Hi, we need a three-phase induction motor for companies that build pumps, fans and conveyors. They want 2.2 kW on a 50 Hz supply, turning at just under 1,000 rpm, and conveyors must start loaded, so give me at least 40 N m at standstill. We plan 20,000 a year. It's a middle-priced product: cost matters, but a motor that comes back costs us more.

It replaces motors on existing machines, so the mounting is IEC 60072 frame 112M on feet. The shaft axis is 112 mm above the base. There are four 12 mm holes, 190 mm across by 140 mm along, the first pair 70 mm behind the shaft's shoulder. The shaft end is 28 x 60 mm with an 8 x 7 mm key, 31 mm over the key, and an M10 thread in its end. Some drives use a belt that pulls 1,200 N at the middle of the shaft end, down or sideways. With the connection box on top, keep the whole thing within 440 mm long, 250 mm wide, 320 mm high and 40 kg.

It runs flat out all day at up to 40 °C, in dust and with the odd hose-down, so IP55. It should go 15,000 hours without greasing, and no finger may reach anything that turns through the air intake. Customers run it in either direction. Some sites have 400 V and some 690 V, and their electrician must be able to set that on the spot. The supply cable may come from any of four sides, and some machines need the connection box on the left or right of the motor instead of on top.

**Design reasoning**

## What the brief comes down to

- **Speed.** Just under 1,000 rpm at 50 Hz means 60 × 50 / 1,000 = 3 pole pairs, so six poles. At about 950 rpm, 2,200 W is 22 N m. I estimate a peak of 64 N m and size the torque path for that.
- **Belt.** The pull acts 53 mm outside the drive bearing's centre, and the bearings are 231 mm apart. The belt loads the drive bearing with 1,200 × 284 / 231 = 1,475 N.
- **Heat.** At an estimated efficiency of 81%, 2,200 / 0.81 − 2,200 = 516 W must leave a closed housing.

## Choices that shape the layout

| Question | Taken | Alternative | Why it loses |
|---|---|---|---|
| Frame | aluminium | grey iron | barrel and fins are about 1.0 dm³; iron adds some 4.6 kg there, and pads, pedestal and feet use up what is left to 40 kg |
| Cooling | fan on the shaft, air along fins | fins alone | about 0.38 m² × 10 W/m²K × 60 K = 230 W, under half the heat |
| Feet | bolted on, pads on three sides | cast on | the connection box could only sit on top |
| Shields | grey iron | aluminium | 60 K warmer, a 62 mm bore gains about 0.037 mm on the steel bearing, which could then creep |
| Bearings | drive end locked, rear end sprung | both locked | after a start the shaft warms first; 40 K on it alone is 231 × 0.000012 × 40 = 0.11 mm, with nowhere to go |

## Keeping a 0.3 mm air gap

The stator bore is 120 mm and the rotor 119.4 mm. A small gap saves magnetising current, but everything between the two must run true. The frame's stator seat and front register are one 175 mm bore. Each shield's spigot, bearing bore and seal seat are turned in one chucking. The rotor is ground on its own shaft.

Belt pull bends the shaft by about 0.012 mm at the rotor, taking it as 36 mm thick throughout (63.6 N m × 231² / 16EI). The highest nominal bending stress is at the undercut behind the drive bearing: 62 N m on 29.4 mm gives 25 MPa, or 75 MPa with a notch factor of 3, low against C45's fatigue limit of about 250 MPa.

## Iron, copper and cage

The stator has 36 slots, two for each pole and phase. Each phase has 408 turns of 0.9 mm wire and carries 3.1 A, which is 3.1 / 0.636 = 4.9 A/mm². The core is 130 mm long.

The rotor has 33 bars of 85 mm², skewed by one stator slot. I cast the cage in A380, the alloy of the frame. Its resistance is over twice that of pure aluminium, which helps the loaded start and keeps the foundry to one alloy. The price is slip: 0.05 / 0.95 × 2,200 = 116 W of rotor heat.

## Getting the torque to the base

The rotor core is shrunk on the shaft with 0.07 mm of interference, against a collar. The key bears on 42 × 3 mm in the customer's hub, so 64 N m gives 4,570 N / 126 mm² = 36 MPa.

The stator is 0.25 mm larger than the frame's bore. That stretches the barrel to at most 0.25 / 175 × 71,000 = 101 MPa. About half the fit is left at 85 °C, roughly 3 MPa of pressure, which at a friction of 0.1 still holds about 1,900 N m.

Two M8 screws hold each foot, and a lip against the pads sets it square. A downward belt pull tries to lift the rear pair of screws with about 0.85 kN each, far below an M8's usual preload of some 15 kN. A sideways pull shears the worst-placed joint with about 0.9 kN; friction holds 0.15 × 15 = 2.2 kN.

## Air along the outside, water kept out

Straight fan blades work in both directions. A flat drives the fan; a shoulder and circlip hold it. The cowl's 187 intake holes are 8 mm wide. Air leaves along eleven fins on each side of the frame, and blades on the cage stir the air inside.

Lip seals run on the 30 mm journals. The box and lid gaskets are 2 mm thick and squeezed to 1.6 mm when metal meets metal, so the screws cannot crush them.

## A connection box that turns

Six studs stand 22 mm apart both ways. Three links across the rows make delta for 400 V; two of them laid along one row make star for 690 V, where each phase still sees 690 / √3 = 398 V. The board and earth stud stand on the frame, and the box has a square screw pattern, so it turns without disturbing a lead. Silicone bushes grip the leads where they pass through the frame.

## Pieces and processes at 20,000 a year

| Piece | Material | Process | What it asks |
|---|---|---|---|
| Frame | aluminium A380 | die cast, machined | fins parallel on each side, so that a slide can form them |
| Feet | aluminium A380 | die cast, milled | hollow below, ribs, draft |
| Shields | cast iron | sand cast, turned | walls of about 6 mm, stock on the fits |
| Stator and rotor cores | electrical steel M400-50A | stamped, stacked, ground | rotor bridges of 0.75 mm as stamped, ground to 0.35 |
| Slot liners, wedges | polyester film; PET | die cut and bent; sawn from U section | even wall |
| Winding | copper | wound, inserted, varnished | room for the heads |
| Cage | aluminium A380 | die cast into the rotor core | drafted rings and blades |
| Shaft | steel C45 | turned, milled, ground | shoulders, undercuts, lead-in cones |
| Fan | PP-GF30 | injection moulded | even walls, open to the pull |
| Cowl | steel DC01 | deep drawn, pierced | 10 mm bends |
| Box, lid | aluminium A380 | die cast | walls of about 2.5 mm, draft |
| Gaskets | NBR | die cut | flat |
| Lead bushes | silicone | compression moulded | a bead that strips off |
| Terminal board | BMC | compression moulded | no undercuts |
| Links, rating plate, lifting plates | brass C260; aluminium 5052-H32; steel DC01 | blanked | flat |

Bearings (6206-2Z C3), seals, circlips, wave spring, key, M25 gland and plug, ring terminals and fasteners are bought.

## Order of assembly

1. Line the stator slots, draw in the coils with their wedges, lace and varnish.
2. Heat the frame to 180 °C and drop the stator in from the drive end, down to its ledge. Draw the leads up, snap in the bushes, bolt on the feet and lifting plates.
3. Cast the cage, shrink the core on the shaft, grind and balance it. Press on the rear bearing, then the drive bearing locked in its shield; add circlip and seal.
4. Slide in the rotor; fit spring, rear shield and seal, then the shield screws. Seven lugs take nuts; the one against the pedestal is tapped.
5. Fit fan, circlip and cowl.
6. Fit earth stud, gasket, box and board; connect leads and links; fit gland, plug and lid, then rating plate and key.

## Check against the brief

35 kg is heavy to lift by hand. So a 3 mm steel plate with a 20 mm eye is screwed to the free upper pads on each side, in line with the motor's centre of mass. Sling legs of 400 mm or more clear the box: level with the lid's rim they are 71 mm out, the rim 57 mm. With the box at the side, both plates lie flat on the side that faces up: half the weight, 172 N at 15.5 mm beyond the pads, gives 2.7 N m on 51 × 3 mm, or 35 MPa, a quarter of DC01's least yield.

| Target | Verdict |
|---|---|
| 2.2 kW, just under 1,000 rpm | to be tested; estimate 950 rpm |
| 40 N m at standstill | to be tested; estimate 50 N m |
| Frame 112M feet and shaft end | met: axis at 112 mm, 12 mm holes at 190 × 140 mm, first pair at 70 mm; shaft end 28 × 60 mm, 31 mm over the key, M10 |
| 440 × 250 × 320 mm | met with the box on top: 397 × 227 × 283 mm |
| 40 kg | met: 35 kg |
| Belt pull 1,200 N | to be tested; shaft stress and foot screw loads are low by calculation |
| 15,000 h without greasing | to be tested; fatigue life is (19,500 / 1,475)³ million turns, about 40,000 h, and grease life is estimated at 20,000 h |
| IP55; all day at 40 °C | to be tested |
| No finger through the intake | met: 8 mm holes stop the 12 mm test finger |
| Either direction | met: straight fan blades |
| 400 or 690 V set on site | met: moving the links leaves 400 or 398 V on each phase |
| Cable from four sides | met with the box on top; with it at the side, one of the four faces the base, 21 mm from the gland. That one is open: ask the buyer if the base can have a hole for the cable |
| Box on top, left or right | met, with one cowl screw and one lifting plate moved; rating plate open on one side |
| Middle price | not costed; needs quotes for tools and pieces |

Open points and trade-offs:

- Efficiency is estimated at 81%, just under the 81.8% of class IE2. Purer aluminium in the same cage would give about 83%, also an estimate, but less torque at standstill. Markets that demand IE2 need that change. The EU demands IE3, here 84.3%, which also takes more copper and core; as drawn, the motor isn't fit for general sale there. The buyer must name the markets before release.
- A cowl screw's head stands 113.5 mm from the axis. With the feet on that side it would hit the base, so it goes to the spare fourth place. On one of the two sides the rating plate then faces the base, unreadable: the frame needs a second pair of plate bosses opposite, not in the model yet.
- A warm aluminium frame opens round the iron spigots by about 0.12 mm across. The screws must then keep the shields central against 1,475 N. At a friction of 0.15 that takes 2.5 kN in each of four M6, which usually carry some 9 kN.
- Changing both bearings means taking off cowl, fan and shields.

design.py (build123d, millimetres) builds the pieces and their assembly, and ends with product, the parts list, where each made piece names the folder of its shop programs. Its other words: bodies: what moves as one, the first standing still; joins: how the copies of a body hold; joints: a tree, each at 0 in the pose drawn; flexible: thin and springy; order: each copy with the way it comes from, and how far; show: about six seconds of the product at work; stands: false if it is held, hung or bolted down; mounted: what a wall, door or bench holds; in_place: wound, tied or threaded where it sits; yearly: how many are made in a year; spec: the ratings, loads, sizes and flows of such a product; harnesses: wires and cables with their ends, holds and runs, cut to length. Part 1 of 2:

FILE: design.py
"""Three-phase cage induction motor, IEC frame 112M on feet: 6 poles, 2.2 kW, about 950 rpm, 400 V delta / 690 V star.

Switch, fuses and overload relay belong to the starter, outside the motor. The supply cable is the installer's: it enters by
the gland, L1, L2 and L3 go on the studs U1, V1 and W1 (5.4 A each), and PE goes on the earth stud.
The shaft lies along x, with its shoulder at x = 0. Round pieces are built about their own z.
"""
from functools import cache
from math import cos, pi, radians, sin, sqrt, tan

from build123d import *


# Mounting sizes, IEC 60072 frame 112M
HEIGHT, HOLES_ACROSS, HOLES_ALONG, FIRST_HOLE, FOOT_HOLE = 112, 190, 140, 70, 12
END_D, END_L = 28, 60
KEY_W, KEY_H, KEY_L, KEYWAY_DEPTH = 8, 7, 50, 4  # DIN 6885 A
KEYWAY_W = KEY_W - 0.03  # P9
MIDDLE = FIRST_HOLE + HOLES_ALONG / 2

# Castings and threads
DRAFT, DIE_STOCK, SAND_STOCK, LEAD_IN = 1.5, 0.6, 2.5, 0.5
PITCH = {3: 0.5, 4: 0.7, 5: 0.8, 6: 1, 8: 1.25, 10: 1.5, 25: 1.5}
TAP_DRILL = {3: 2.5, 4: 3.3, 5: 4.2, 6: 5, 8: 6.8, 10: 8.5, 25: 23.5}
CLEAR = {3: 3.4, 4: 4.5, 5: 5.5, 6: 6.6, 8: 9}
DRILL_POINT = 140
WASHER = {5: (5.3, 10, 1), 6: (6.4, 12, 1.6), 8: (8.4, 16, 1.6)}  # ISO 7089: bore, outside, thickness
SPRING_WASHER = {4: (4.1, 7.6, 0.9), 5: (5.1, 9.2, 1.2), 6: (6.1, 11.8, 1.6), 8: (8.1, 14.8, 2)}  # DIN 127
NUT = {5: (8, 4.7), 6: (10, 5.2)}  # ISO 4032: across flats, height

# Frame
FRAME_L, FRAME_R, COLLAR_R = 204, 93, 92.5
BORE_D, BORE_DRAFT, BORE_LEAD = 175, 1, 0.8
REGISTER_L, LEDGE_R = 6, 86  # the rear register lies behind the ledge that stops the stator
FIN_PITCH, FINS_A_SIDE, FIN_T, FIN_R, FIN_END_R = 12.5, 5, 3, 108, 103.5
FIN_L, SHORT_FIN_L, FIN_RAMP = 188, 146, 32
BOLT_R, LUG_W, LUG_R, FRAME_LUG_L = 100, 19, 106.5, 10
CHEEK_L, NUT_POCKET = 6, NUT[6][0] + 0.3
PAD_FACE, PAD_EDGE, PAD_STEP, PAD_FLANK, FLANK_H = 85, 71.5, 78, 70.5, 3
PAD_L, PAD_X, PAD_INNER, PAD_RIB = 17.5, 38, 55.5, 8  # slim pads, clear of the next fins, die-cast without voids
PAD_HOLE_X, PAD_HOLE_Y = 36, FINS_A_SIDE * FIN_PITCH
PEDESTAL_X, PEDESTAL_W, PEDESTAL_CORNER, PEDESTAL_TOP = -51, 88, 8, 110
PEDESTAL_WALL, BOX_SCREWS, BOSS_D, BOARD_BOSS_D = 3.5, 72, 10.5, 8
EARTH_X, EARTH_Y = PEDESTAL_X + 11, -29  # the earth terminal is a boss of the frame, beside the board
WELL_R, WELL_ROOT = COLLAR_R - 0.5, FRAME_R - 18  # the pedestal's floor, and where its walls start
LEAD_X, LEAD_Y, LEAD_W, LEAD_CORNER = -77, 20, 18, 5  # windows for the leads
PLATE_L, PLATE_W, PLATE_CORNER, PLATE_T, PLATE_SCREWS, PLATE_Y = 76, 41, 3, 1, 64, 108.5
# Blind threads: size, thread depth, drill depth
PAD_THREAD, BOX_THREAD, BOARD_THREAD, PLATE_THREAD = (8, 15, 17), (5, 10.5, 13), (4, 10, 12), (3, 7, 9)
LUG_THREAD, COWL_THREAD, EARTH_THREAD, END_THREAD = (6, 19, 21.5), (5, 10.5, 12.5), (5, 11.5, 13.5), (10, 22, 28)
PILOT_DEPTH, EARTH_PILOT_DEPTH, BOX_SINK = 17, 22, 6  # cored holes; those for the box step down, so that their pins are stiff

# Foot, measured outward from its line of holes
FOOT_L, FOOT_T, FOOT_TOE, FOOT_HEEL = 180, 13, 17, -25
SEAT_L, SEAT_IN, SEAT_OUT, SEAT_Z = 100, -42, -20, HEIGHT - PAD_FACE
FOOT_WALL, SOLE_RELIEF, LIP_H, LIP_Y = 4, 2.5, 2, PAD_FLANK - HOLES_ACROSS / 2
SEAT_T, FOOT_SCREW_Y = 6, PAD_HOLE_Y - HOLES_ACROSS / 2

# Lifting plate, measured upward from the shaft's axis; it sits on a side's free upper pads
LIFT_T, LIFT_EYE_D, LIFT_EYE_Y = 3, 20, 86
LIFT_EDGE = [(46, 54, 3), (46, 72, 3), (18, 104, 10)]  # the corners of its right half
LIFT_HOLES = [(x * PAD_HOLE_X, PAD_HOLE_Y) for x in (-1, 1)]

# End shields, measured outward from the frame's end
BAND_H, STEP_R, STEP_H, DISH_R, DISH_H = 13.5, 87, 29.5, 45, 35
RECESS_R, RECESS_H, HUB_R, HUB_H, SHIELD_LUG_L = 40, 28.5, 28, 36.5, 15
SHIELD_WALL, SPIGOT_L, SPIGOT_D, BOSS_R, BOSS_END = 6, 4, BORE_D - 0.02, 38.5, 1  # the spigot is a transition fit, H7/js6
BEARING_BORE, BEARING_D, BEARING_W, BEARING_FLOOR = 30, 62, 16, 23  # 6206-2Z
RELIEF_D, RELIEF_L, WAVE_H = 55, 2, 3
SEAL_D, SEAL_W, SEAL_TOP = 45, 7, 35.5  # DIN 3760, 30 x 45 x 7
SEAL_STOP_D, SEAL_LEAD, HUB_STOCK = 42, (0.4, 1.5), 1.5  # the lead-in: radial, axial
BORE_CLIP = (65, 2, 2.15)  # DIN 472 for 62: groove diameter, thickness, groove width
FRONT, REAR = MIDDLE - FRAME_L / 2, MIDDLE + FRAME_L / 2

# Stator and rotor
SHRINK_FIT = 0.25  # half of it is left with the frame at 85 C
CORE_L, STATOR_D, STATOR_BORE, AIR_GAP = 130, BORE_D + SHRINK_FIT, 120, 0.3
SLOTS, SLOT_MOUTH, SLOT_TOP, SLOT_CENTRE, SLOT_R = 36, 3, 61, 73.2, 3.85
LINER_T, LINER_L, WEDGE_T, WEDGE_BEND, WEDGE_LAP = 0.25, 140, 0.5, 0.5, 4
HEAD_IN, HEAD_OUT, HEAD_GAP, HEAD_L = 62, 81, 6, 25
ROTOR_D, ROTOR_BORE, ROTOR_STOCK, BRIDGE = STATOR_BORE - 2 * AIR_GAP, 38, 0.4, 0.35
BARS, SKEW, BAR = 33, 360 / SLOTS, [(35, 0.7), (57.5, 2.8), (ROTOR_D / 2 - BRIDGE, 0.8)]  # a bar's radii and half widths
RING_IN, RING_OUT, RING_T, STIRRERS, STIRRER_L = 33, 59, 8, 9, 16

# Shaft
JOURNAL_D, BODY_D, ROTOR_SEAT_D, FAN_BORE, FAN_FLAT, FAN_GRIP = BEARING_BORE + 0.01, 36, ROTOR_BORE + 0.07, 24, 10.5, 0.1
COLLAR_D, COLLAR_L = 40, 4  # the rotor core's stop
FRONT_BEARING_X = FRONT - BEARING_FLOOR
REAR_BEARING_X = REAR + BEARING_FLOOR - WAVE_H - BEARING_W
FAN_X, FAN_HUB_L, SHAFT_TAIL = 283, 24, 312
FAN_CLIP_X = FAN_X + FAN_HUB_L + 0.15  # room for the moulded hub's scatter
UNDERCUT_W, UNDERCUT_DEPTH, END_SINK, TAIL_SINK = 2, 0.3, 13, 6
JOURNAL_CLIP, FAN_CLIP = (28.6, 1.5, 1.6), (22.9, 1.2, 1.3)  # DIN 471 for 30 and 24, as BORE_CLIP

# Fan and cowl
FAN_R, FAN_WALL, FAN_HUB_D, BLADES, BLADE_H = 86, 2.5, 30.5, 9, 34
COWL_X, COWL_R, COWL_T, COWL_KNEE, COWL_L, COWL_END_R, COWL_BEND = 234, 108.5, 1, 74, 103, 90, 10
COWL_SEAT_R, COWL_LEAD = COWL_R - COWL_T - 0.2, (0.9, 2.5)  # the lugs under the cowl, and their lead-in: radial, axial
# Four places for three screws: the one that faces the base stays empty
COWL_SCREW_X, COWL_SCREW_L, COWL_SCREW_TURNS = 250, 10, [turn - 4.5 for turn in (0, 90, 180, 270)]
GRILLE_R, GRILLE_HOLE, GRILLE_PITCH, COWL_HOLE = 72, 8, 10, 6

# Terminal box, measured from its underside
BOX_W, BOX_CORNER, BOX_H, BOX_WALL, RIM_W, RIM_T, EAR_T, LID_SCREWS = 104, 10, 39, 2.5, 114, 3, 8, 102
ENTRY_D, ENTRY_PITCH, ENTRY_Z, ENTRY_FACE, ENTRY_PAD = 25, 45, 19.5, 57.5, 33  # EN 60423, M25 x 1.5
LID_FLANGE, LID_H, LID_TOP_W, SCALLOP_R = 5.5, 20.5, 93, 6
FLOOR_T, WINDOW_W, ROOM_CORNER, SPOT_D, SPOT_DEPTH, LID_LIP = 3, 74, 13, 12, 0.5, 1.5
GASKET_T, GASKET_GAP, GASKET_PLAY = 2, 1.6, 0.3  # squeezed by a fifth when metal meets metal
BOARD_L, BOARD_W, BOARD_H, BOARD_WEB, STUD_PITCH, LINK_W, LINK_T, TAG_T = 62, 40, 14, 5, 22, 11, 1, 0.8
BOX_X, BOARD_Z = MIDDLE + PEDESTAL_X, HEIGHT + PEDESTAL_TOP
BOX_Z = BOARD_Z + GASKET_GAP
LID_Z = BOX_Z + BOX_H

# The winding's leads, their bushes and the earth stud
LEAD_D, SLEEVE_D, WELD_L = 2.5, 3.1, 1  # 1 mm2 under silicone, and in its glass sleeve
LEAD_PITCH, LACED_X, LACED_R = 4, 60, HEAD_OUT + SLEEVE_D / 2  # three lie side by side on each flank of the front head
WELD_TURNS, LACING_TURNS = (78, 70, 62), (50, 32)  # degrees from the head's top; the welds are staggered, to keep the phases apart
RISE_L, LOOP_L = 34, (66, 76, 96)  # free lengths from lacing to bush, and from there to each stud of a row, with slack to lift the lug off
BUSH_Z, BUSH_T, BUSH_WALL, BUSH_FLANGE, BUSH_GRIP, BUSH_BEAD, BEAD_H = 90, 4, 2, 1.5, 0.1, 0.8, 1.5
TAG_L, BARREL_D, BARREL_L = 16.5, 4.4, 7  # a ring terminal, from its stud to where the lead leaves it
EARTH_STUD_L, EARTH_STUD_H = 25, 15  # the stud's length, and how far it stands out of its boss

BASE = (Align.CENTER, Align.CENTER, Align.MIN)
SIDES = {"top": 0, "near": 90, "bottom": 180, "far": 270}  # turns about x


def slope(length, angle=DRAFT):
    return length * tan(radians(angle))


def square(pitch):
    return [(x * pitch / 2, y * pitch / 2) for x, y in ((-1, -1), (1, -1), (1, 1), (-1, 1))]


def cross(edge, notch, r, tip):
    """The corners of a square that is notched round a screw at each of its own."""
    return [(c * x - s * y, s * x + c * y, f) for c, s in ((1, 0), (0, 1), (-1, 0), (0, -1)) for x, y, f in ((edge, notch, tip), (notch, notch, r), (notch, edge, tip))]


def outline(*points):
    """A face through (x, y) corners; (x, y, r) is a corner rounded to r."""
    with BuildSketch() as face:
        with BuildLine():
            Polyline([p[:2] for p in points], close=True)
        make_face()
        for x, y, r in (p for p in points if len(p) == 3):
            fillet(face.vertices().sort_by_distance((x, y, 0))[0], r)
    return face.sketch


def turned(*points):
    """A body of revolution about z, from (radius, z) corners."""
    with BuildPart() as body:
        with BuildSketch(Plane.XZ):
            add(outline(*points))
        revolve(axis=Axis.Z)
    return body.part


def block(length, width, corner, z0, z1, taper=DRAFT):
    """A rounded block that has its size at z0 and narrows toward z1."""
    with BuildPart() as body:
        with BuildSketch(Plane.XY.offset(z0)):
            RectangleRounded(length, width, corner)
        extrude(amount=z1 - z0, taper=taper)
    return body.part


def peg(d, z0, z1, taper=DRAFT):
    """A round boss or core pin that has its diameter at z1 and widens toward z0."""
    return turned((0, z0), (d / 2 + slope(abs(z1 - z0), taper), z0), (d / 2, z1), (0, z1))


def tapped(d, thread, depth):
    """The room of a blind tapped hole, from z = 0 down."""
    r = TAP_DRILL[d] / 2
    return turned((0, 0), (d / 2, 0), (d / 2, -thread), (r, -thread), (r, -depth), (0, -depth - slope(r, 90 - DRILL_POINT / 2)))


def on_side(side, x, y, height):
    """A place on one of the frame's four sides, with z pointing outward."""
    return Rot(SIDES[side], 0, 0) * Pos(x, y, height)


def cowl_screws(radius, start):
    """The places of the cowl's screws, with z pointing outward, on a piece that starts at x = start."""
    return [Rot(0, 0, turn) * Location((radius, 0, COWL_SCREW_X - start), (0, 90, 0)) for turn in COWL_SCREW_TURNS]


PAD_HOLES = [(x, y) for x in (-PAD_HOLE_X, PAD_HOLE_X) for y in (-PAD_HOLE_Y, PAD_HOLE_Y)]
BOX_HOLES = [(PEDESTAL_X + x, y) for x, y in square(BOX_SCREWS)]
BOARD_HOLES = [(PEDESTAL_X + x * STUD_PITCH / 2, 0) for x in (-1, 1)]
PLATE_HOLES = [(x * PLATE_SCREWS / 2, 0) for x in (-1, 1)]
STUDS = [(x * STUD_PITCH, y * STUD_PITCH / 2) for y in (-1, 1) for x in (-1, 0, 1)]  # U1 V1 W1, W2 U2 V2
FOOT_SIDES = ("near", "bottom", "far")
LUGS = {(side, end): on_side(side, end * FRAME_L / 2, 0, BOLT_R) * Rot(0, end * 90, 0) for side in SIDES for end in (-1, 1)}
TAPPED_LUG = ("top", -1)  # it stands against the pedestal; the other seven take nuts
# The frame's blind threads: thread, sides, places, height of their face
FRAME_THREADS = [(PAD_THREAD, FOOT_SIDES, PAD_HOLES, PAD_FACE), (BOX_THREAD, ["top"], BOX_HOLES, PEDESTAL_TOP - BOX_SINK),
                 (EARTH_THREAD, ["top"], [(EARTH_X, EARTH_Y)], PEDESTAL_TOP), (BOARD_THREAD, ["top"], BOARD_HOLES, PEDESTAL_TOP),
                 (PLATE_THREAD, ["near"], PLATE_HOLES, PLATE_Y)]


def fins(places, length):
    """Upright fins on the frame's top, given as (y, tip); they are parallel, so that one slide forms them, and ramp down at both ends."""
    with BuildSketch() as section:
        Circle(FRAME_R)
        Circle(FRAME_R - 2, mode=Mode.SUBTRACT)
        add(outline((0, 0), (FIN_R, FIN_R), (-FIN_R, FIN_R)), mode=Mode.INTERSECT)
        for y, tip in places:
            root = sqrt((FRAME_R - 1) ** 2 - y**2)
            half = FIN_T / 2 + slope(tip - root)
            add(outline((y - half, root + half * y / root), (y + half, root - half * y / root), (y + FIN_T / 2, tip, 0.7), (y - FIN_T / 2, tip, 0.7)))
        fillet([v for v in section.vertices() if abs(Vector(v).length - FRAME_R) < 0.001 and v.Y - abs(v.X) > 0.001], 1)
    end = length / 2
    ramp = [(COLLAR_R - 3, end + 0.7), (FIN_END_R, end - 0.5, 3), (FIN_R + 1.5, end - FIN_RAMP)]
    with BuildPart() as bank:
        extrude(Plane.YZ.offset(-end - 1) * section.sketch, length + 2, dir=(1, 0, 0))
        add(turned((0, end + 0.7), *ramp, *[(r, -x, *f) for r, x, *f in ramp[::-1]], (0, -end - 0.7)), rotation=(0, 90, 0), mode=Mode.INTERSECT)
    return bank.part


def foot_pads():
    """Stepped blocks round the frame's +x half, which take the feet below or on either side."""
    face, root, half, lean = PAD_FACE + DIE_STOCK, PAD_INNER + 7, PAD_L / 2, slope(FRAME_R / 3, 1)
    boss = outline((root, root), (root + 6, PAD_INNER - 0.5), (face, PAD_INNER, 1), (face, PAD_EDGE - 0.5, 1), (PAD_EDGE, PAD_EDGE), (root, PAD_EDGE - 3))
    with BuildPart() as pads:
        with BuildSketch(Plane.YZ):
            add([boss, boss.mirror(Plane.XZ), boss.rotate(Axis.Z, -90)])
            add(outline((PAD_STEP - PAD_RIB - 1, root), (PAD_STEP, root), (PAD_STEP - 0.5, PAD_FACE, 1), (PAD_STEP - PAD_RIB - 0.5, PAD_FACE, 1)))
            mirror(about=Plane.YZ)
        extrude(amount=PAD_L, both=True)
        add(turned((0, -half - lean), (FRAME_R - 5, -half - lean), (FRAME_R + 26, -half), (FRAME_R + 26, half), (FRAME_R - 5, half + lean), (0, half + lean)), rotation=(0, 90, 0), mode=Mode.INTERSECT)
    return Pos(PAD_X, 0, 0) * pads.part


def frame_lug():
    """The lug for a shield's screw at the frame's +x end, tied to the fins beside it by two cheeks that hold the nut."""
    seat, root = FRAME_L / 2 - FRAME_LUG_L, FRAME_R - 3
    half = LUG_W / 2 + slope(LUG_R - root, 2)
    with BuildPart() as lug:
        with BuildSketch(Plane.YZ.offset(seat)):
            add(outline((-half, root), (half, root), (LUG_W / 2, LUG_R, 1.5), (-LUG_W / 2, LUG_R, 1.5)))
        extrude(amount=FRAME_LUG_L + DIE_STOCK)
        with BuildSketch(Plane.XZ):
            add(outline((seat, root), (seat + 4, root), (seat + 3.5, BOLT_R + 2), (seat, BOLT_R + 2)))
        extrude(amount=FIN_PITCH, both=True)
        with BuildSketch(Plane.YZ.offset(seat)):
            add(outline((NUT_POCKET / 2 - slope(BOLT_R - root, 1), root), (FIN_PITCH, root), (FIN_PITCH, BOLT_R + 2), (NUT_POCKET / 2 + slope(2, 1), BOLT_R + 2)))
            mirror(about=Plane.YZ)
        extrude(amount=-CHEEK_L)
    return lug.part


def bore_cores():  # what the die's two cores leave: the bore, and in each lug a pilot hole and a hole that thins its root
    end, mouth = FRAME_L / 2 + DIE_STOCK, BORE_D / 2 - 0.3
    with BuildPart() as cores:
        add(turned((0, -end), (mouth, -end), (mouth - slope(end, BORE_DRAFT), 0), (mouth, end), (0, end)), rotation=(0, 90, 0))
        for (side, way), place in LUGS.items():
            with Locations(place, place * Pos(way * (BOLT_R - FRAME_R), 0, 0)):
                add(peg(3, DIE_STOCK, -(LUG_THREAD[1] if (side, way) == TAPPED_LUG else FRAME_LUG_L - 3)))
    return cores.part


def lead_window(grow=0):
    """A window in the pedestal's floor, or a block that stands so far beyond it all round."""
    return block(LEAD_W + 2 * grow, LEAD_W + 2 * grow, LEAD_CORNER + grow, FRAME_R + grow, WELL_ROOT, 3)


@cache
def frame_casting():
    top, floor, inside = PEDESTAL_TOP + DIE_STOCK, WELL_ROOT, PEDESTAL_W - 2 * PEDESTAL_WALL
    flare = slope(top - floor)
    with BuildPart() as well:  # the pedestal's inside
        with Locations((PEDESTAL_X, 0)):
            add(block(inside, inside, 4, top, floor, 2))
        Cylinder(WELL_R, FRAME_L, rotation=(0, 90, 0), mode=Mode.SUBTRACT)
        with Locations(*BOX_HOLES, (EARTH_X, EARTH_Y)):
            add(peg(BOSS_D, floor, top + 1, 2), mode=Mode.SUBTRACT)
        with Locations(BOARD_HOLES):
            add(peg(BOARD_BOSS_D, floor, top + 1), mode=Mode.SUBTRACT)
        with Locations((-FRAME_L / 2, 0)):
            add(block(2 * LUG_THREAD[2] + 10, 11, 4, floor + 12, LUG_R - 1, 2), mode=Mode.SUBTRACT)
        with Locations((LEAD_X, -LEAD_Y), (LEAD_X, LEAD_Y)):
            add(lead_window())
    with BuildPart() as barrel:
        Cylinder(COLLAR_R, FRAME_L + 2 * DIE_STOCK, rotation=(0, 90, 0))
        with Locations([on_side(side, 0, 0, 0) * Rot(0, 0, turn) for side in SIDES for turn in (0, 180)]):
            add(frame_lug())
        with PolarLocations(0, 2):
            add(foot_pads())
        with Locations([on_side("near", x, y, 0) for x, y in PLATE_HOLES]):
            add(peg(7, FRAME_R - 2, PLATE_Y, 2))
        with Locations((PEDESTAL_X, 0)):
            add(block(PEDESTAL_W + 2 * flare, PEDESTAL_W + 2 * flare, PEDESTAL_CORNER + flare, floor, top))
    tall = [(y, sqrt(FIN_R**2 - y**2)) for y in (k * FIN_PITCH for k in range(-FINS_A_SIDE, FINS_A_SIDE + 1) if k)]
    low = [(y, PAD_FACE - 1 if abs(y) == PAD_HOLE_Y else tip) for y, tip in tall]  # the outer fins stay clear of a foot
    top_bank, side_bank, middle = fins(tall, FIN_L), fins(low, FIN_L), fins([(0, FIN_R)], SHORT_FIN_L)  # the middle fin stops short of the nuts
    pilots = [on_side(side, x, y, height) * peg(TAP_DRILL[d] - 0.5 - 2 * slope(depth + 1, 1), 1, -depth, 1)
              for ((d, *_), sides, places, height), depth in zip(FRAME_THREADS, (PILOT_DEPTH, PILOT_DEPTH, EARTH_PILOT_DEPTH)) for side in sides for x, y in places]
    pilots += [Pos(x, y, PEDESTAL_TOP) * peg(6, 1, -BOX_SINK, 2) for x, y in BOX_HOLES]
    with BuildPart() as frame:
        add([barrel.part, top_bank, *[on_side(side, 0, 0, 0) * side_bank for side in FOOT_SIDES], *[on_side(side, 0, 0, 0) * middle for side in SIDES]])
        add([well.part, bore_cores(), *pilots], mode=Mode.SUBTRACT)
    return frame.part


# The bore between its lead-ins, as (radius, x): front register and stator seat, ledge, rear register
FRAME_BORE = [(BORE_D / 2, CORE_L / 2), (LEDGE_R, CORE_L / 2), (LEDGE_R, FRAME_L / 2 - REGISTER_L), (BORE_D / 2, FRAME_L / 2 - REGISTER_L)]


def make_frame():
    with BuildPart() as cuts:
        end = [(BORE_D / 2, FRAME_L / 2 - BORE_LEAD), (BORE_D / 2 + BORE_LEAD, FRAME_L / 2), (FIN_R + 2, FRAME_L / 2), (FIN_R + 2, FRAME_L), (0, FRAME_L)]
        add(turned(*FRAME_BORE, *end, *[(r, -x) for r, x in end[::-1]]), rotation=(0, 90, 0))
        with Locations((PEDESTAL_X, 0, PEDESTAL_TOP)):
            Box(PEDESTAL_W + 2, PEDESTAL_W + 2, 2, align=BASE)
        with Locations([on_side(side, 0, y * (PAD_INNER + 9), PAD_FACE) for side in FOOT_SIDES for y in (-1, 1)]):
            Box(2 * (PAD_X + PAD_L), 20, 2, align=BASE)
        with Locations([on_side(side, 0, y * (PAD_FLANK + 2), PAD_FACE - FLANK_H) for side in FOOT_SIDES for y in (-1, 1)]):  # the flank for a foot's lip
            Box(2 * (PAD_X + PAD_L), 4, 2 * FLANK_H, align=BASE)
        for thread, sides, places, height in FRAME_THREADS:
            with Locations([on_side(side, x, y, height) for side in sides for x, y in places]):
                add(tapped(*thread))
        for key, place in LUGS.items():
            with Locations(place):
                add(tapped(*LUG_THREAD) if key == TAPPED_LUG else peg(CLEAR[6], 0, -FRAME_LUG_L - 1, 0))
    with BuildPart() as frame:
        add(frame_casting())
        add(cuts.part, mode=Mode.SUBTRACT)
    return frame.part


FOOT_BOLTS = [(x * HOLES_ALONG / 2, 0) for x in (-1, 1)]
FOOT_SCREWS = [(x * PAD_HOLE_X, FOOT_SCREW_Y) for x in (-1, 1)]


def foot_outside():
    half, seat, top = FOOT_L / 2, SEAT_L / 2, SEAT_Z + DIE_STOCK
    with BuildPart() as foot:
        with BuildSketch(Plane.XY.offset(-DIE_STOCK)):
            right = [(seat, SEAT_IN, 2), (seat, FOOT_HEEL, 2), (half, FOOT_HEEL, 2), (half, FOOT_TOE, 3)]
            add(outline(*right, *[(-x, y, r) for x, y, r in right[::-1]]))
        extrude(amount=top + DIE_STOCK, taper=DRAFT)
        with Locations([(x * (seat + 30), FOOT_HEEL + FOOT_WALL + 30) for x in (-1, 1)]):  # room for the bolts
            add(block(60, 60, 2, top, FOOT_T), mode=Mode.SUBTRACT)
        with BuildSketch(Plane.YZ):  # the sloping back
            add(outline((SEAT_OUT, top), (FOOT_TOE - 2, FOOT_T), (FOOT_TOE, FOOT_T), (FOOT_TOE, top)))
        extrude(amount=half, both=True, mode=Mode.SUBTRACT)
        with BuildSketch(Plane.XZ):  # the gussets' slopes
            add(outline((seat + 1, top), (half - 4, FOOT_T), (half, FOOT_T), (half, top)))
            mirror(about=Plane.YZ)
        extrude(amount=-SEAT_IN, both=True, mode=Mode.SUBTRACT)
        with Locations((0, (LIP_Y - DIE_STOCK + SEAT_OUT) / 2)):  # the lip that lies against the pads and sets the foot square
            add(block(SEAT_L - 2, SEAT_OUT - LIP_Y + DIE_STOCK, 1, top, SEAT_Z + LIP_H, 5))
    return foot.part


@cache
def foot_casting():
    seat, low = SEAT_L / 2, -DIE_STOCK
    with BuildPart() as hollow:  # three bays between two ribs
        for x, length in ((-PAD_HOLE_X, 20), (0, 44), (PAD_HOLE_X, 20)):
            with Locations((x, FOOT_TOE - FOOT_WALL - 32)):
                add(block(length, 64, 3, low, SEAT_Z, 2))
        with BuildSketch(Plane.YZ):
            add(outline((2 * SEAT_IN, low), (FOOT_TOE, low), (FOOT_TOE, FOOT_T - 5.5), (SEAT_OUT - 2, SEAT_Z - SEAT_T + 2), (SEAT_OUT - 4, SEAT_Z - SEAT_T), (2 * SEAT_IN, SEAT_Z - SEAT_T)))
        extrude(amount=seat, both=True, mode=Mode.INTERSECT)
    with BuildPart() as pocket:  # round a bolt's boss
        with Locations((0, (FOOT_TOE + FOOT_HEEL) / 2)):
            add(block(FOOT_L / 2 - seat - 2 * FOOT_WALL, FOOT_TOE - FOOT_HEEL - 2 * FOOT_WALL, 3, low, FOOT_T - 5, 3))
        add(peg(FOOT_HOLE + 7, FOOT_T, low, 3), mode=Mode.SUBTRACT)
        fillet(pocket.edges().group_by(Axis.Z)[-1], 1)
    with BuildPart() as foot:
        add(foot_outside())
        add(hollow.part, mode=Mode.SUBTRACT)
        add(block(SEAT_L - 2, 3 * -SEAT_IN, 2, low, SOLE_RELIEF, 10), mode=Mode.SUBTRACT)
        with Locations(FOOT_BOLTS):
            add(pocket.part, mode=Mode.SUBTRACT)
            add(peg(FOOT_HOLE - 2, low, FOOT_T, 2.5), mode=Mode.SUBTRACT)
    return foot.part


def make_foot():
    with BuildPart() as foot:
        add(foot_casting())
        split(bisect_by=Plane.XY)
        with Locations((0, LIP_Y, SEAT_Z)):
            Box(FOOT_L, FOOT_L, FOOT_T, align=(Align.CENTER, Align.MAX, Align.MIN), mode=Mode.SUBTRACT)
        with Locations(FOOT_BOLTS):
            Hole(FOOT_HOLE / 2)
        with Locations(FOOT_SCREWS):
            Hole(CLEAR[8] / 2)
    return foot.part


# A shield's section as cast, as (radius, z): outside from rim to hub, then inside from hub to spigot
SHIELD_OUTSIDE = [(SPIGOT_D / 2 + SAND_STOCK - 0.2, -SPIGOT_L - SAND_STOCK), (SPIGOT_D / 2 + SAND_STOCK, -SAND_STOCK, 2), (FRAME_R, -SAND_STOCK),
                  (FRAME_R - 0.5, BAND_H, 2), (STEP_R, BAND_H, 2), (STEP_R - 1, STEP_H, 2.5), (DISH_R, DISH_H, 3), (RECESS_R, RECESS_H, 4),
                  (HUB_R + 1.5, RECESS_H, 3), (HUB_R, HUB_H + HUB_STOCK, 4)]
SHIELD_INSIDE = [(SEAL_STOP_D / 2 - SAND_STOCK - 0.5, HUB_H + HUB_STOCK), (SEAL_STOP_D / 2 - SAND_STOCK, BEARING_FLOOR - SAND_STOCK),
                 (BEARING_D / 2 - SAND_STOCK - 0.8, BEARING_FLOOR - SAND_STOCK, 3), (BEARING_D / 2 - SAND_STOCK, BOSS_END - SAND_STOCK),
                 (BOSS_R - 0.8, BOSS_END - SAND_STOCK), (BOSS_R, RECESS_H - SHIELD_WALL, 3), (DISH_R, RECESS_H - SHIELD_WALL, 3),
                 (DISH_R + 5, DISH_H - SHIELD_WALL - 1, 3), (STEP_R - SHIELD_WALL - 1, STEP_H - SHIELD_WALL + 1, 4), (STEP_R - SHIELD_WALL, -SPIGOT_L - SAND_STOCK)]


@cache
def shield_casting(rear):
    """A dished cover with a bearing boss inside; the rear one's lugs are wider and longer, to carry the cowl."""
    reach, extra = (COWL_SEAT_R + SAND_STOCK, 6) if rear else (LUG_R + 1, 0)
    with BuildPart() as shield:
        add(turned(*SHIELD_OUTSIDE, *SHIELD_INSIDE))
        with PolarLocations((reach + STEP_R + 3) / 2, 4), Locations((0, -extra / 2)):
            add(block(reach - STEP_R - 3, LUG_W + 1 + extra, 2, -SAND_STOCK, SHIELD_LUG_L + SAND_STOCK / 2))
    return shield.part


def shield_bore(rear):
    """The bore, as (radius, z) from the inside out. The bearing seat is ISO 15 6206, H7."""
    r = BEARING_D / 2 + (0.01 if rear else 0)
    return [(r + LEAD_IN, BOSS_END), (r, BOSS_END + LEAD_IN), (r, BEARING_FLOOR), (RELIEF_D / 2, BEARING_FLOOR), (RELIEF_D / 2, BEARING_FLOOR + RELIEF_L),
            (SEAL_STOP_D / 2, BEARING_FLOOR + RELIEF_L)]


SEAL_SEAT = [(SEAL_STOP_D / 2, SEAL_TOP - SEAL_W), (SEAL_D / 2, SEAL_TOP - SEAL_W), (SEAL_D / 2, HUB_H - SEAL_LEAD[1]), (SEAL_D / 2 + SEAL_LEAD[0], HUB_H)]
COWL_SEAT = [(COWL_SEAT_R, SHIELD_LUG_L - COWL_LEAD[1]), (COWL_SEAT_R - COWL_LEAD[0], SHIELD_LUG_L)]


def make_shield(rear):
    far, low = COWL_R + 10, -SPIGOT_L - 5
    with BuildPart() as shield:
        add(shield_casting(rear))
        add(turned((far, 0), (SPIGOT_D / 2, 0), (SPIGOT_D / 2, LEAD_IN - SPIGOT_L), (SPIGOT_D / 2 - LEAD_IN, -SPIGOT_L), (DISH_R, -SPIGOT_L), (DISH_R, BOSS_END),
                   *shield_bore(rear), *SEAL_SEAT, (DISH_R, HUB_H), (DISH_R, 2 * HUB_H), (0, 2 * HUB_H), (0, low), (far, low)), mode=Mode.SUBTRACT)
        with PolarLocations(BOLT_R + 4, 4), Locations((0, 0, SHIELD_LUG_L)):
            Box(30, 40, 3, align=BASE, mode=Mode.SUBTRACT)
        with PolarLocations(BOLT_R, 4):
            Hole(CLEAR[6] / 2)
        if rear:
            add(turned((COWL_SEAT_R, low), *COWL_SEAT, (far, SHIELD_LUG_L), (far, low)), mode=Mode.SUBTRACT)
            with Locations(cowl_screws(COWL_SEAT_R, REAR)):
                add(tapped(*COWL_THREAD), mode=Mode.SUBTRACT)
        else:
            with Locations((0, 0, BEARING_FLOOR - BEARING_W - BORE_CLIP[2])):
                Cylinder(BORE_CLIP[0] / 2, BORE_CLIP[2], align=BASE, mode=Mode.SUBTRACT)
    return shield.part


def make_drive_shield():
    return make_shield(False)


def make_rear_shield():
    return make_shield(True)


def slot(inset, top, corner=0):
    """A stator slot on the x axis from the radius top outward, between parallel teeth."""
    r, lean = SLOT_R - inset, pi / SLOTS
    x, y = SLOT_CENTRE - r * sin(lean), r * cos(lean)
    half = y - (x - top) * tan(lean)
    with BuildSketch() as face:
        with BuildLine():
            Polyline((x, y), (top, half), (top, -half), (x, -y))
            ThreePointArc((x, -y), (SLOT_CENTRE + r, 0), (x, y))
        make_face()
        if corner:
            fillet(face.vertices().group_by(Axis.X)[0], corner)
    return face.sketch


def make_stator_core(stock=0):
    with BuildPart() as core:
        with BuildSketch():
            Circle(STATOR_D / 2 + stock)
            Circle(STATOR_BORE / 2, mode=Mode.SUBTRACT)
            with PolarLocations(0, SLOTS):
                add(slot(0, SLOT_TOP), mode=Mode.SUBTRACT)
            with PolarLocations(SLOT_TOP, SLOTS):
                Rectangle(4, SLOT_MOUTH, mode=Mode.SUBTRACT)
        extrude(amount=CORE_L / 2, both=True)
    return core.part


def make_slot_liner():  # it runs up under the tooth tips
    with BuildPart() as liner:
        with BuildSketch():
            add(slot(0, SLOT_TOP))
            add(slot(LINER_T, SLOT_TOP - 1), mode=Mode.SUBTRACT)
        extrude(amount=LINER_L / 2, both=True)
    return liner.part


def make_slot_wedge():  # a U whose legs lap the liner from inside
    with BuildPart() as wedge:
        with BuildSketch():
            add(slot(LINER_T, SLOT_TOP, WEDGE_BEND + WEDGE_T))
            add(slot(LINER_T + WEDGE_T, SLOT_TOP + WEDGE_T, WEDGE_BEND), mode=Mode.SUBTRACT)
            Rectangle(2 * (SLOT_TOP + WEDGE_LAP), 4 * SLOT_R, mode=Mode.INTERSECT)
        extrude(amount=LINER_L / 2, both=True)
    return wedge.part


def make_winding():  # the room that the three phases and their barriers fill
    start = CORE_L / 2 + HEAD_GAP
    with BuildPart() as winding:
        with BuildSketch():
            with PolarLocations(0, SLOTS):
                add(slot(LINER_T, SLOT_TOP + WEDGE_LAP) + slot(LINER_T + WEDGE_T, SLOT_TOP + WEDGE_T, WEDGE_BEND))
        extrude(amount=start + 6, both=True)
        for end in (-1, 1):
            near, far = end * start, end * (start + HEAD_L)
            add(turned((HEAD_IN, near, 2), (HEAD_OUT, near, 4), (HEAD_OUT, far, 9), (HEAD_IN, far, 9)))
    return winding.part


@cache
def rotor_bars():
    """The bars, skewed by one stator slot."""
    section = Pos(0, 0, -CORE_L / 2) * outline(*[(r, -w) for r, w in BAR], *BAR[::-1])
    bar = Solid.extrude_linear_with_rotation(section.face(), (0, 0, 0), (0, 0, CORE_L), SKEW)
    return [bar.rotate(Axis.Z, k * 360 / BARS) for k in range(BARS)]


def make_rotor_core(stock=0):
    with BuildPart() as core:
        Cylinder(ROTOR_D / 2 + stock, CORE_L)
        Hole(ROTOR_BORE / 2 - stock)
        add(rotor_bars(), mode=Mode.SUBTRACT)
    return core.part


def end_ring(stock=0):
    """A short-circuit ring, with blades that stir the air and pegs for balance washers."""
    face, middle = CORE_L / 2 + RING_T, (RING_IN + RING_OUT) / 2
    with BuildPart() as ring:
        add(turned((RING_IN, CORE_L / 2), (RING_OUT + stock, CORE_L / 2), (RING_OUT + stock / 2, face), (RING_IN + 0.6, face, 1)))
        with PolarLocations(middle, STIRRERS):
            add(block(16, 3.6, 1, face, face + STIRRER_L, 2))
        with PolarLocations(middle, STIRRERS, 180 / STIRRERS):
            add(peg(4, face, face + 7, 3))
    return ring.part


def make_cage(stock=0):
    with BuildPart() as cage:
        add([end_ring(stock), end_ring(stock).rotate(Axis.X, 180), *rotor_bars()])
    return cage.part


# The shaft's steps: diameter, from, to, and the chamfer toward the nearer end (radial, axial). Its z is the product's x.
END_CHAMFER, STEP_CHAMFER, SHORT_CONE, LONG_CONE = (1, 1), (0.3, 0.3), (0.4, 1.2), (1.5, 4)  # the cones lead the seals' lips and the core on
SEAT_X, COLLAR_X = MIDDLE - CORE_L / 2 - 2, MIDDLE + CORE_L / 2
SHAFT_STEPS = [(END_D, -END_L, 0, END_CHAMFER), (JOURNAL_D, 0, FRONT_BEARING_X + BEARING_W, SHORT_CONE), (BODY_D, FRONT_BEARING_X + BEARING_W, SEAT_X, STEP_CHAMFER),
               (ROTOR_SEAT_D, SEAT_X, COLLAR_X, SHORT_CONE), (COLLAR_D, COLLAR_X, COLLAR_X + COLLAR_L, STEP_CHAMFER), (BODY_D, COLLAR_X + COLLAR_L, REAR_BEARING_X, STEP_CHAMFER),
               (JOURNAL_D, REAR_BEARING_X, FAN_X, LONG_CONE), (FAN_BORE + FAN_GRIP, FAN_X, SHAFT_TAIL, END_CHAMFER)]
# Its grooves: diameter, from, width
SHAFT_GROOVES = [(END_D - 2 * UNDERCUT_DEPTH, -UNDERCUT_W, UNDERCUT_W), (JOURNAL_CLIP[0], FRONT_BEARING_X - JOURNAL_CLIP[2], JOURNAL_CLIP[2]),
                 (BEARING_BORE - 2 * UNDERCUT_DEPTH, FRONT_BEARING_X + BEARING_W - UNDERCUT_W, UNDERCUT_W), (ROTOR_BORE - 2 * UNDERCUT_DEPTH, COLLAR_X - UNDERCUT_W, UNDERCUT_W),
                 (BEARING_BORE - 2 * UNDERCUT_DEPTH, REAR_BEARING_X, UNDERCUT_W), (FAN_CLIP[0], FAN_CLIP_X, FAN_CLIP[2])]


def make_shaft():
    profile = []
    for d, start, end, (deep, long) in SHAFT_STEPS:
        r = d / 2
        profile += [(r - deep, start), (r, start + long), (r, end)] if start < MIDDLE else [(r, start), (r, end - long), (r - deep, end)]
    with BuildPart() as shaft:
        add(turned((0, -END_L), *profile, (TAIL_SINK / 2, SHAFT_TAIL), (0, SHAFT_TAIL - slope(TAIL_SINK / 2, 60))))
        for d, start, width in SHAFT_GROOVES:
            add(turned((d / 2, start), (BODY_D, start), (BODY_D, start + width), (d / 2, start + width)), mode=Mode.SUBTRACT)
        with Locations(Location((0, 0, -END_L), (180, 0, 0))):  # DIN 332 D centre hole, M10
            add(tapped(*END_THREAD), mode=Mode.SUBTRACT)
            add(turned((0, 0), (END_SINK / 2, 0), (0, -slope(END_SINK / 2, 60))), mode=Mode.SUBTRACT)
        with BuildSketch(Plane.ZX.offset(END_D / 2)), Locations((-END_L / 2, 0)):
            SlotOverall(KEY_L, KEYWAY_W)
        extrude(amount=-KEYWAY_DEPTH, mode=Mode.SUBTRACT)
        with Locations((0, FAN_FLAT, FAN_X)):  # the flat that drives the fan
            Box(FAN_BORE, FAN_BORE, FAN_R, align=(Align.CENTER, Align.MIN, Align.MIN), mode=Mode.SUBTRACT)
    return shaft.part


def make_fan():  # straight blades on a back plate, for either direction
    root, half = FAN_BORE / 2 + 1, FAN_WALL / 2 - slope(BLADE_H, 0.7)
    with BuildPart() as blade:
        with BuildSketch(Plane.YZ):
            add(outline((-FAN_WALL / 2, 0), (FAN_WALL / 2, 0), (half, BLADE_H + 1), (-half, BLADE_H + 1)))
        extrude(amount=FAN_R)
        add(turned((root, 1), (FAN_R - 1, 1), (FAN_R - 2, BLADE_H - 8), (FAN_R - 10, BLADE_H), (FAN_R / 2, BLADE_H), (root, FAN_HUB_L - 8)), mode=Mode.INTERSECT)
    r, waist, draft = FAN_BORE / 2, FAN_HUB_L / 2, slope(FAN_HUB_L / 2, 0.55)
    with BuildPart() as bore:  # a light push fit, drafted from both ends; the flat drives, shoulder and circlip hold
        add(turned((0, 0), (r + draft, 0), (r, waist), (r + draft, FAN_HUB_L), (0, FAN_HUB_L)))
        with BuildSketch(Plane.YZ):
            add(outline((FAN_FLAT + draft, 0), (FAN_BORE, 0), (FAN_BORE, FAN_HUB_L), (FAN_FLAT + draft, FAN_HUB_L), (FAN_FLAT, waist)))
        extrude(amount=r, both=True, mode=Mode.SUBTRACT)
    with BuildPart() as fan:
        add(turned((0, 0), (FAN_R, 0), (FAN_R - 0.05, FAN_WALL), (FAN_HUB_D / 2, FAN_WALL, 1.2), (FAN_HUB_D / 2 - 0.4, FAN_HUB_L), (0, FAN_HUB_L)))
        with PolarLocations(0, BLADES):
            add(blade.part)
        add(bore.part, mode=Mode.SUBTRACT)
    return fan.part


GRILLE = [(GRILLE_PITCH * (i + j / 2), GRILLE_PITCH * j * sqrt(3) / 2) for i in range(-9, 10) for j in range(-9, 10) if GRILLE_PITCH * sqrt(i * i + i * j + j * j) < GRILLE_R]


def cowl_form(inset, start=0):
    """The solid within the cowl's outer skin, or within a skin so far inside it."""
    lean = (Vector(COWL_END_R - COWL_R, COWL_L - COWL_KNEE).get_angle(Vector(0, 1)))
    return turned((0, start), (COWL_R - inset, start), (COWL_R - inset, COWL_KNEE - slope(inset, lean / 2), COWL_BEND - inset),
                  (COWL_END_R - slope(inset, 45 - lean / 2), COWL_L - inset, COWL_BEND - inset), (0, COWL_L - inset))


def make_cowl():
    with BuildPart() as cowl:
        add(cowl_form(0))
        add(cowl_form(COWL_T), mode=Mode.SUBTRACT)
        with Locations(cowl_screws(COWL_R, COWL_X)):
            Cylinder(COWL_HOLE / 2, 4 * COWL_T, mode=Mode.SUBTRACT)
        with Locations([(x, y, COWL_L) for x, y in GRILLE]):
            Hole(GRILLE_HOLE / 2, 2 * COWL_T)
    return cowl.part


ENTRIES = [Location((x * ENTRY_PITCH / 2, -ENTRY_FACE, ENTRY_Z), (90, 0, 0)) for x in (-1, 1)]
RIM_CORNER = (RIM_W - LID_SCREWS) / 2
# The opening in the box's floor, between the seats of four screws; the ring of gasket outside them; the lid's recess and its gasket
WINDOW = cross(WINDOW_W / 2, BOX_SCREWS / 2 - 8, 6, 1.5)
LAND_W = PEDESTAL_W - 2 * PEDESTAL_WALL - 2 * GASKET_PLAY
BOX_GASKET_OPENING = (LAND_W + 2 * GASKET_PLAY, LAND_W + 2 * GASKET_PLAY, 4.5)
LID_RECESS, LID_GASKET = (cross(RIM_W / 2 - LID_LIP - play, LID_SCREWS / 2 - 4 - play, 4 + play, 1) for play in (0, GASKET_PLAY))
LID_GASKET_OPENING = (BOX_W - 2, BOX_W - 2, 18)


def box_room():
    inside = BOX_W - 2 * BOX_WALL
    with BuildPart() as room:
        add(block(inside, inside, ROOM_CORNER, BOX_H, FLOOR_T))
        fillet(room.edges().group_by(Axis.Z)[0], 1.5)
        with BuildSketch(Plane.XY.offset(FLOOR_T)):
            add(outline(*WINDOW))
        extrude(amount=-FLOOR_T - GASKET_GAP, taper=3)
    return room.part


@cache
def box_casting():
    with BuildPart() as box:
        add(block(BOX_W, BOX_W, BOX_CORNER, BOX_H, 0, 1))
        fillet(box.edges().group_by(Axis.Z)[0], 1.5)
        add(block(LAND_W, LAND_W, (LAND_W - BOX_SCREWS) / 2, 0, -GASKET_GAP))  # the land that places the gasket and seats on the pedestal's bosses
        add(block(RIM_W, RIM_W, RIM_CORNER, BOX_H, BOX_H - RIM_T))
        with BuildSketch(Plane.XY.offset(BOX_H)):  # ears for the lid's screws
            RectangleRounded(RIM_W, RIM_W, RIM_CORNER)
            Rectangle(RIM_W, LID_SCREWS - 2 * RIM_CORNER, mode=Mode.SUBTRACT)
            Rectangle(LID_SCREWS - 2 * RIM_CORNER, RIM_W, mode=Mode.SUBTRACT)
        extrude(amount=-EAR_T, taper=DRAFT)
        with BuildSketch(Plane.XZ.offset(BOX_W / 2 - 2)), Locations((0, ENTRY_Z)):  # two bosses for the cable entries, joined above their middles
            half, gap, high = (ENTRY_PITCH + ENTRY_PAD) / 2 + 1, (ENTRY_PITCH - ENTRY_PAD) / 2 - 1, ENTRY_PAD / 2 + 0.5
            right = [(gap, 0, 1), (gap, -high, 15), (half, -high, 15), (half, high, 2)]
            add(outline(*right, *[(-x, z, r) for x, z, r in right[::-1]]))
        extrude(amount=ENTRY_FACE - BOX_W / 2 + 2, taper=3)
        add(box_room(), mode=Mode.SUBTRACT)
        with Locations(ENTRIES):
            add(peg(TAP_DRILL[ENTRY_D] - 1.6, 0, -10, 2), mode=Mode.SUBTRACT)
    return box.part


def make_terminal_box():
    with BuildPart() as box:
        add(box_casting())
        with Locations(ENTRIES):
            Hole(ENTRY_D / 2, 11)
        with Locations([(x, y, BOX_H) for x, y in square(LID_SCREWS)]):
            Hole(5 / 2, EAR_T)
        with Locations([(x, y, FLOOR_T) for x, y in square(BOX_SCREWS)]):  # bare seats, so that the screws earth the box
            CounterBoreHole(CLEAR[5] / 2, SPOT_D / 2, SPOT_DEPTH, 2 * FLOOR_T)
    return box.part


def lid_room():
    with BuildPart() as room:
        for z, width in ((0, BOX_W - 1), (LID_FLANGE, BOX_W - 1.6), (LID_H - BOX_WALL, LID_TOP_W - 3)):
            with BuildSketch(Plane.XY.offset(z)):
                RectangleRounded(width, width, 3)
        loft(ruled=True)
        fillet(room.edges().group_by(Axis.Z)[-1], 1.5)
        with Locations(square(LID_SCREWS)):
            add(peg(2 * (SCALLOP_R + BOX_WALL), LID_H, 0, 3), mode=Mode.SUBTRACT)
        with BuildSketch():  # lip and corners close on the box's rim, round the gasket
            add(outline(*LID_RECESS))
        extrude(amount=GASKET_GAP)
    return room.part


def make_lid():
    with BuildPart() as lid:
        for z, width in ((LID_FLANGE, RIM_W - 3), (LID_H, LID_TOP_W)):
            with BuildSketch(Plane.XY.offset(z)):
                RectangleRounded(width, width, 2)
        loft()
        fillet(lid.edges().group_by(Axis.Z)[-1], 1)
        with Locations(square(LID_SCREWS)):
            add(peg(2 * SCALLOP_R, LID_H, LID_FLANGE, 2), mode=Mode.SUBTRACT)
        add(block(RIM_W, RIM_W, RIM_CORNER, 0, LID_FLANGE, 2))
        add(lid_room(), mode=Mode.SUBTRACT)
        with Locations(square(LID_SCREWS)):
            add(peg(CLEAR[5], 0, LID_FLANGE, 3), mode=Mode.SUBTRACT)
    return lid.part


def make_box_gasket():
    with BuildPart() as gasket:
        with BuildSketch():
            RectangleRounded(PEDESTAL_W, PEDESTAL_W, PEDESTAL_CORNER)
            RectangleRounded(*BOX_GASKET_OPENING, mode=Mode.SUBTRACT)
        extrude(amount=GASKET_T)
    return gasket.part


def make_lid_gasket():
    with BuildPart() as gasket:
        with BuildSketch():
            add(outline(*LID_GASKET))
            RectangleRounded(*LID_GASKET_OPENING, mode=Mode.SUBTRACT)
        extrude(amount=GASKET_T)
    return gasket.part


def make_terminal_board():  # the studs' heads lie in hexagon pockets below, the fixing screws in wells above
    with BuildPart() as board:
        add(block(BOARD_L, BOARD_W, 4, 0, BOARD_H))
        with BuildSketch(), Locations(STUDS):
            RegularPolygon(NUT[5][0] / 2 + 0.3, 6, major_radius=False)
        extrude(amount=BOARD_H - BOARD_WEB, taper=1, mode=Mode.SUBTRACT)
        with Locations(STUDS):
            add(peg(CLEAR[5] - 0.3, 0, BOARD_H, 1), mode=Mode.SUBTRACT)
        with Locations([(x - PEDESTAL_X, y) for x, y in BOARD_HOLES]):
            add(peg(9, BOARD_H, BOARD_WEB + 3, 1), mode=Mode.SUBTRACT)
            add(peg(CLEAR[4], BOARD_H, 0, 1), mode=Mode.SUBTRACT)
    return board.part


BUSH_AXIS = Location((0, -LEAD_Y, -BUSH_Z), (0, 90, 0))  # the shaft's, as it lies under a lead bush


def bush_layer(grow, inside, outside):
    """The grown window between two radii of the frame."""
    return Pos(0, 0, -BUSH_Z) * lead_window(grow) & BUSH_AXIS * Pos(0, 0, -LEAD_W) * ring(2 * inside, 2 * outside, 2 * LEAD_W)

def make_lead_bush():  # a cap that grips three leads, on a skirt that lines the window and snaps under its bored edge
    bore, top = BORE_D / 2, WELL_R + BUSH_WALL
    bead, skirt, cap = bush_layer(BUSH_BEAD, bore - BEAD_H, bore), bush_layer(BUSH_GRIP, bore, WELL_R), bush_layer(BUSH_FLANGE, WELL_R, top)
    hollow = bush_layer(-BUSH_WALL, HEAD_OUT, top - BUSH_T)
    with BuildPart() as bush:
        add(bead)
        chamfer(bush.faces().sort_by_distance((0, 0, -BUSH_Z))[0].edges(), BUSH_BEAD)
        add([skirt, cap])
        add(hollow, mode=Mode.SUBTRACT)
        with GridLocations(LEAD_PITCH, 0, 3, 1):
            Hole(LEAD_D / 2 - BUSH_GRIP)
    return bush.part


def make_link():
    with BuildPart() as link:
        with BuildSketch():
            SlotCenterToCenter(STUD_PITCH, LINK_W, rotation=90)
            with GridLocations(0, STUD_PITCH, 1, 2):
                Circle(CLEAR[5] / 2, mode=Mode.SUBTRACT)
        extrude(amount=LINK_T)
    return link.part


def make_rating_plate():
    with BuildPart() as plate:
        with BuildSketch():
            RectangleRounded(PLATE_L, PLATE_W, PLATE_CORNER)
            with Locations(PLATE_HOLES):
                Circle(CLEAR[3] / 2, mode=Mode.SUBTRACT)
        extrude(amount=PLATE_T)
    return plate.part


def make_lifting_plate():
    with BuildPart() as plate:
        with BuildSketch():
            add(outline(*LIFT_EDGE, *[(-x, y, r) for x, y, r in LIFT_EDGE[::-1]]))
            with Locations((0, LIFT_EYE_Y)):
                Circle(LIFT_EYE_D / 2, mode=Mode.SUBTRACT)
            with Locations(LIFT_HOLES):
                Circle(CLEAR[8] / 2, mode=Mode.SUBTRACT)
        extrude(amount=LIFT_T)
    return plate.part


# Bought parts


def ring(bore, outside, height):
    return turned((bore / 2, 0), (outside / 2, 0), (outside / 2, height), (bore / 2, height))


def hexagon(flats, z0, z1):
    """A hexagon with chamfered corners."""
    r, c = flats / 2, flats / 16
    with BuildPart() as body:
        with BuildSketch(Plane.XY.offset(z0)):
            RegularPolygon(r, 6, major_radius=False)
        extrude(amount=z1 - z0)
        add(turned((0, z0), (r - 0.05, z0), (1.2 * r, z0 + c), (1.2 * r, z1 - c), (r - 0.05, z1), (0, z1)), mode=Mode.INTERSECT)
    return body.part


def make_socket_screw(d, length):  # ISO 4762
    head, key = {6: (10, 5), 8: (13, 6)}[d]
    with BuildPart() as screw:
        add(turned((0, -length), (d / 2, -length), (d / 2, 0), (head / 2, 0), (head / 2, d, 0.6), (0, d)))
        with BuildSketch(Plane.XY.offset(d)):
            RegularPolygon(key / 2, 6, major_radius=False)
        extrude(amount=-0.55 * d, mode=Mode.SUBTRACT)
    return screw.part


def make_pan_screw(d, length):  # ISO 7045
    head, high = {4: (8, 3.1), 5: (9.5, 3.7)}[d]
    with BuildPart() as screw:
        add(turned((0, -length), (d / 2, -length), (d / 2, 0), (head / 2, 0), (head / 2, high, 0.6 * high), (0, high)))
        with BuildSketch(Plane.XY.offset(high)):
            Rectangle(d, d / 5)
            Rectangle(d / 5, d)
        extrude(amount=-high / 2, mode=Mode.SUBTRACT)
    return screw.part


def make_hexagon_screw(length):  # ISO 4017 M5
    with BuildPart() as screw:
        add(hexagon(NUT[5][0], 0, 3.5))
        add(peg(5, 0, -length, 0))
    return screw.part


def make_flange_screw():  # DIN 6921 M5
    with BuildPart() as screw:
        add(hexagon(NUT[5][0], 1, 5))
        add(turned((0, -COWL_SCREW_L), (2.5, -COWL_SCREW_L), (2.5, 0), (5.9, 0), (5.9, 1), (3.5, 1.9), (0, 1.9)))
    return screw.part


def make_button_screw():  # ISO 7380 M3x6
    with BuildPart() as screw:
        add(turned((0, -6), (1.5, -6), (1.5, 0), (2.85, 0), (2.85, 1.65, 1.5), (0, 1.65)))
        with BuildSketch(Plane.XY.offset(1.65)):
            RegularPolygon(1, 6, major_radius=False)
        extrude(amount=-1, mode=Mode.SUBTRACT)
    return screw.part


def make_nut(d):
    with BuildPart() as nut:
        add(hexagon(NUT[d][0], 0, NUT[d][1]))
        Hole(d / 2)
    return nut.part


def make_split_ring(bore, outside, thickness, gap):  # circlips without their eyes, and spring washers pressed flat
    with BuildPart() as clip:
        add(ring(bore, outside, thickness))
        Box(gap, outside, outside, align=(Align.CENTER, Align.MAX, Align.CENTER), mode=Mode.SUBTRACT)
    return clip.part


def make_bearing():
    with BuildPart() as inner:
        add(ring(BEARING_BORE, 40.2, BEARING_W))
        with Locations((0, 0, BEARING_W / 2)):
            Torus(23, 4.78, mode=Mode.SUBTRACT)
    with BuildPart() as outer:
        add(ring(40.8, BEARING_D, BEARING_W))
        with Locations((0, 0, BEARING_W / 2)):
            Torus(23, 4.76)
    return inner.part, outer.part


def make_wave_spring():  # four waves, pressed to WAVE_H from a free height of 4.3
    t, waves, angles = 0.6, 4, [k * pi / 16 for k in range(32)]
    rims = [Edge.make_spline([(r * cos(a), r * sin(a), (WAVE_H - t + 0.2) * (1 + cos(waves * a)) / 2 - 0.1) for a in angles], periodic=True) for r in (26, 30.5)]
    return Solid.extrude(Face.make_surface_from_curves(*rims), (0, 0, t))
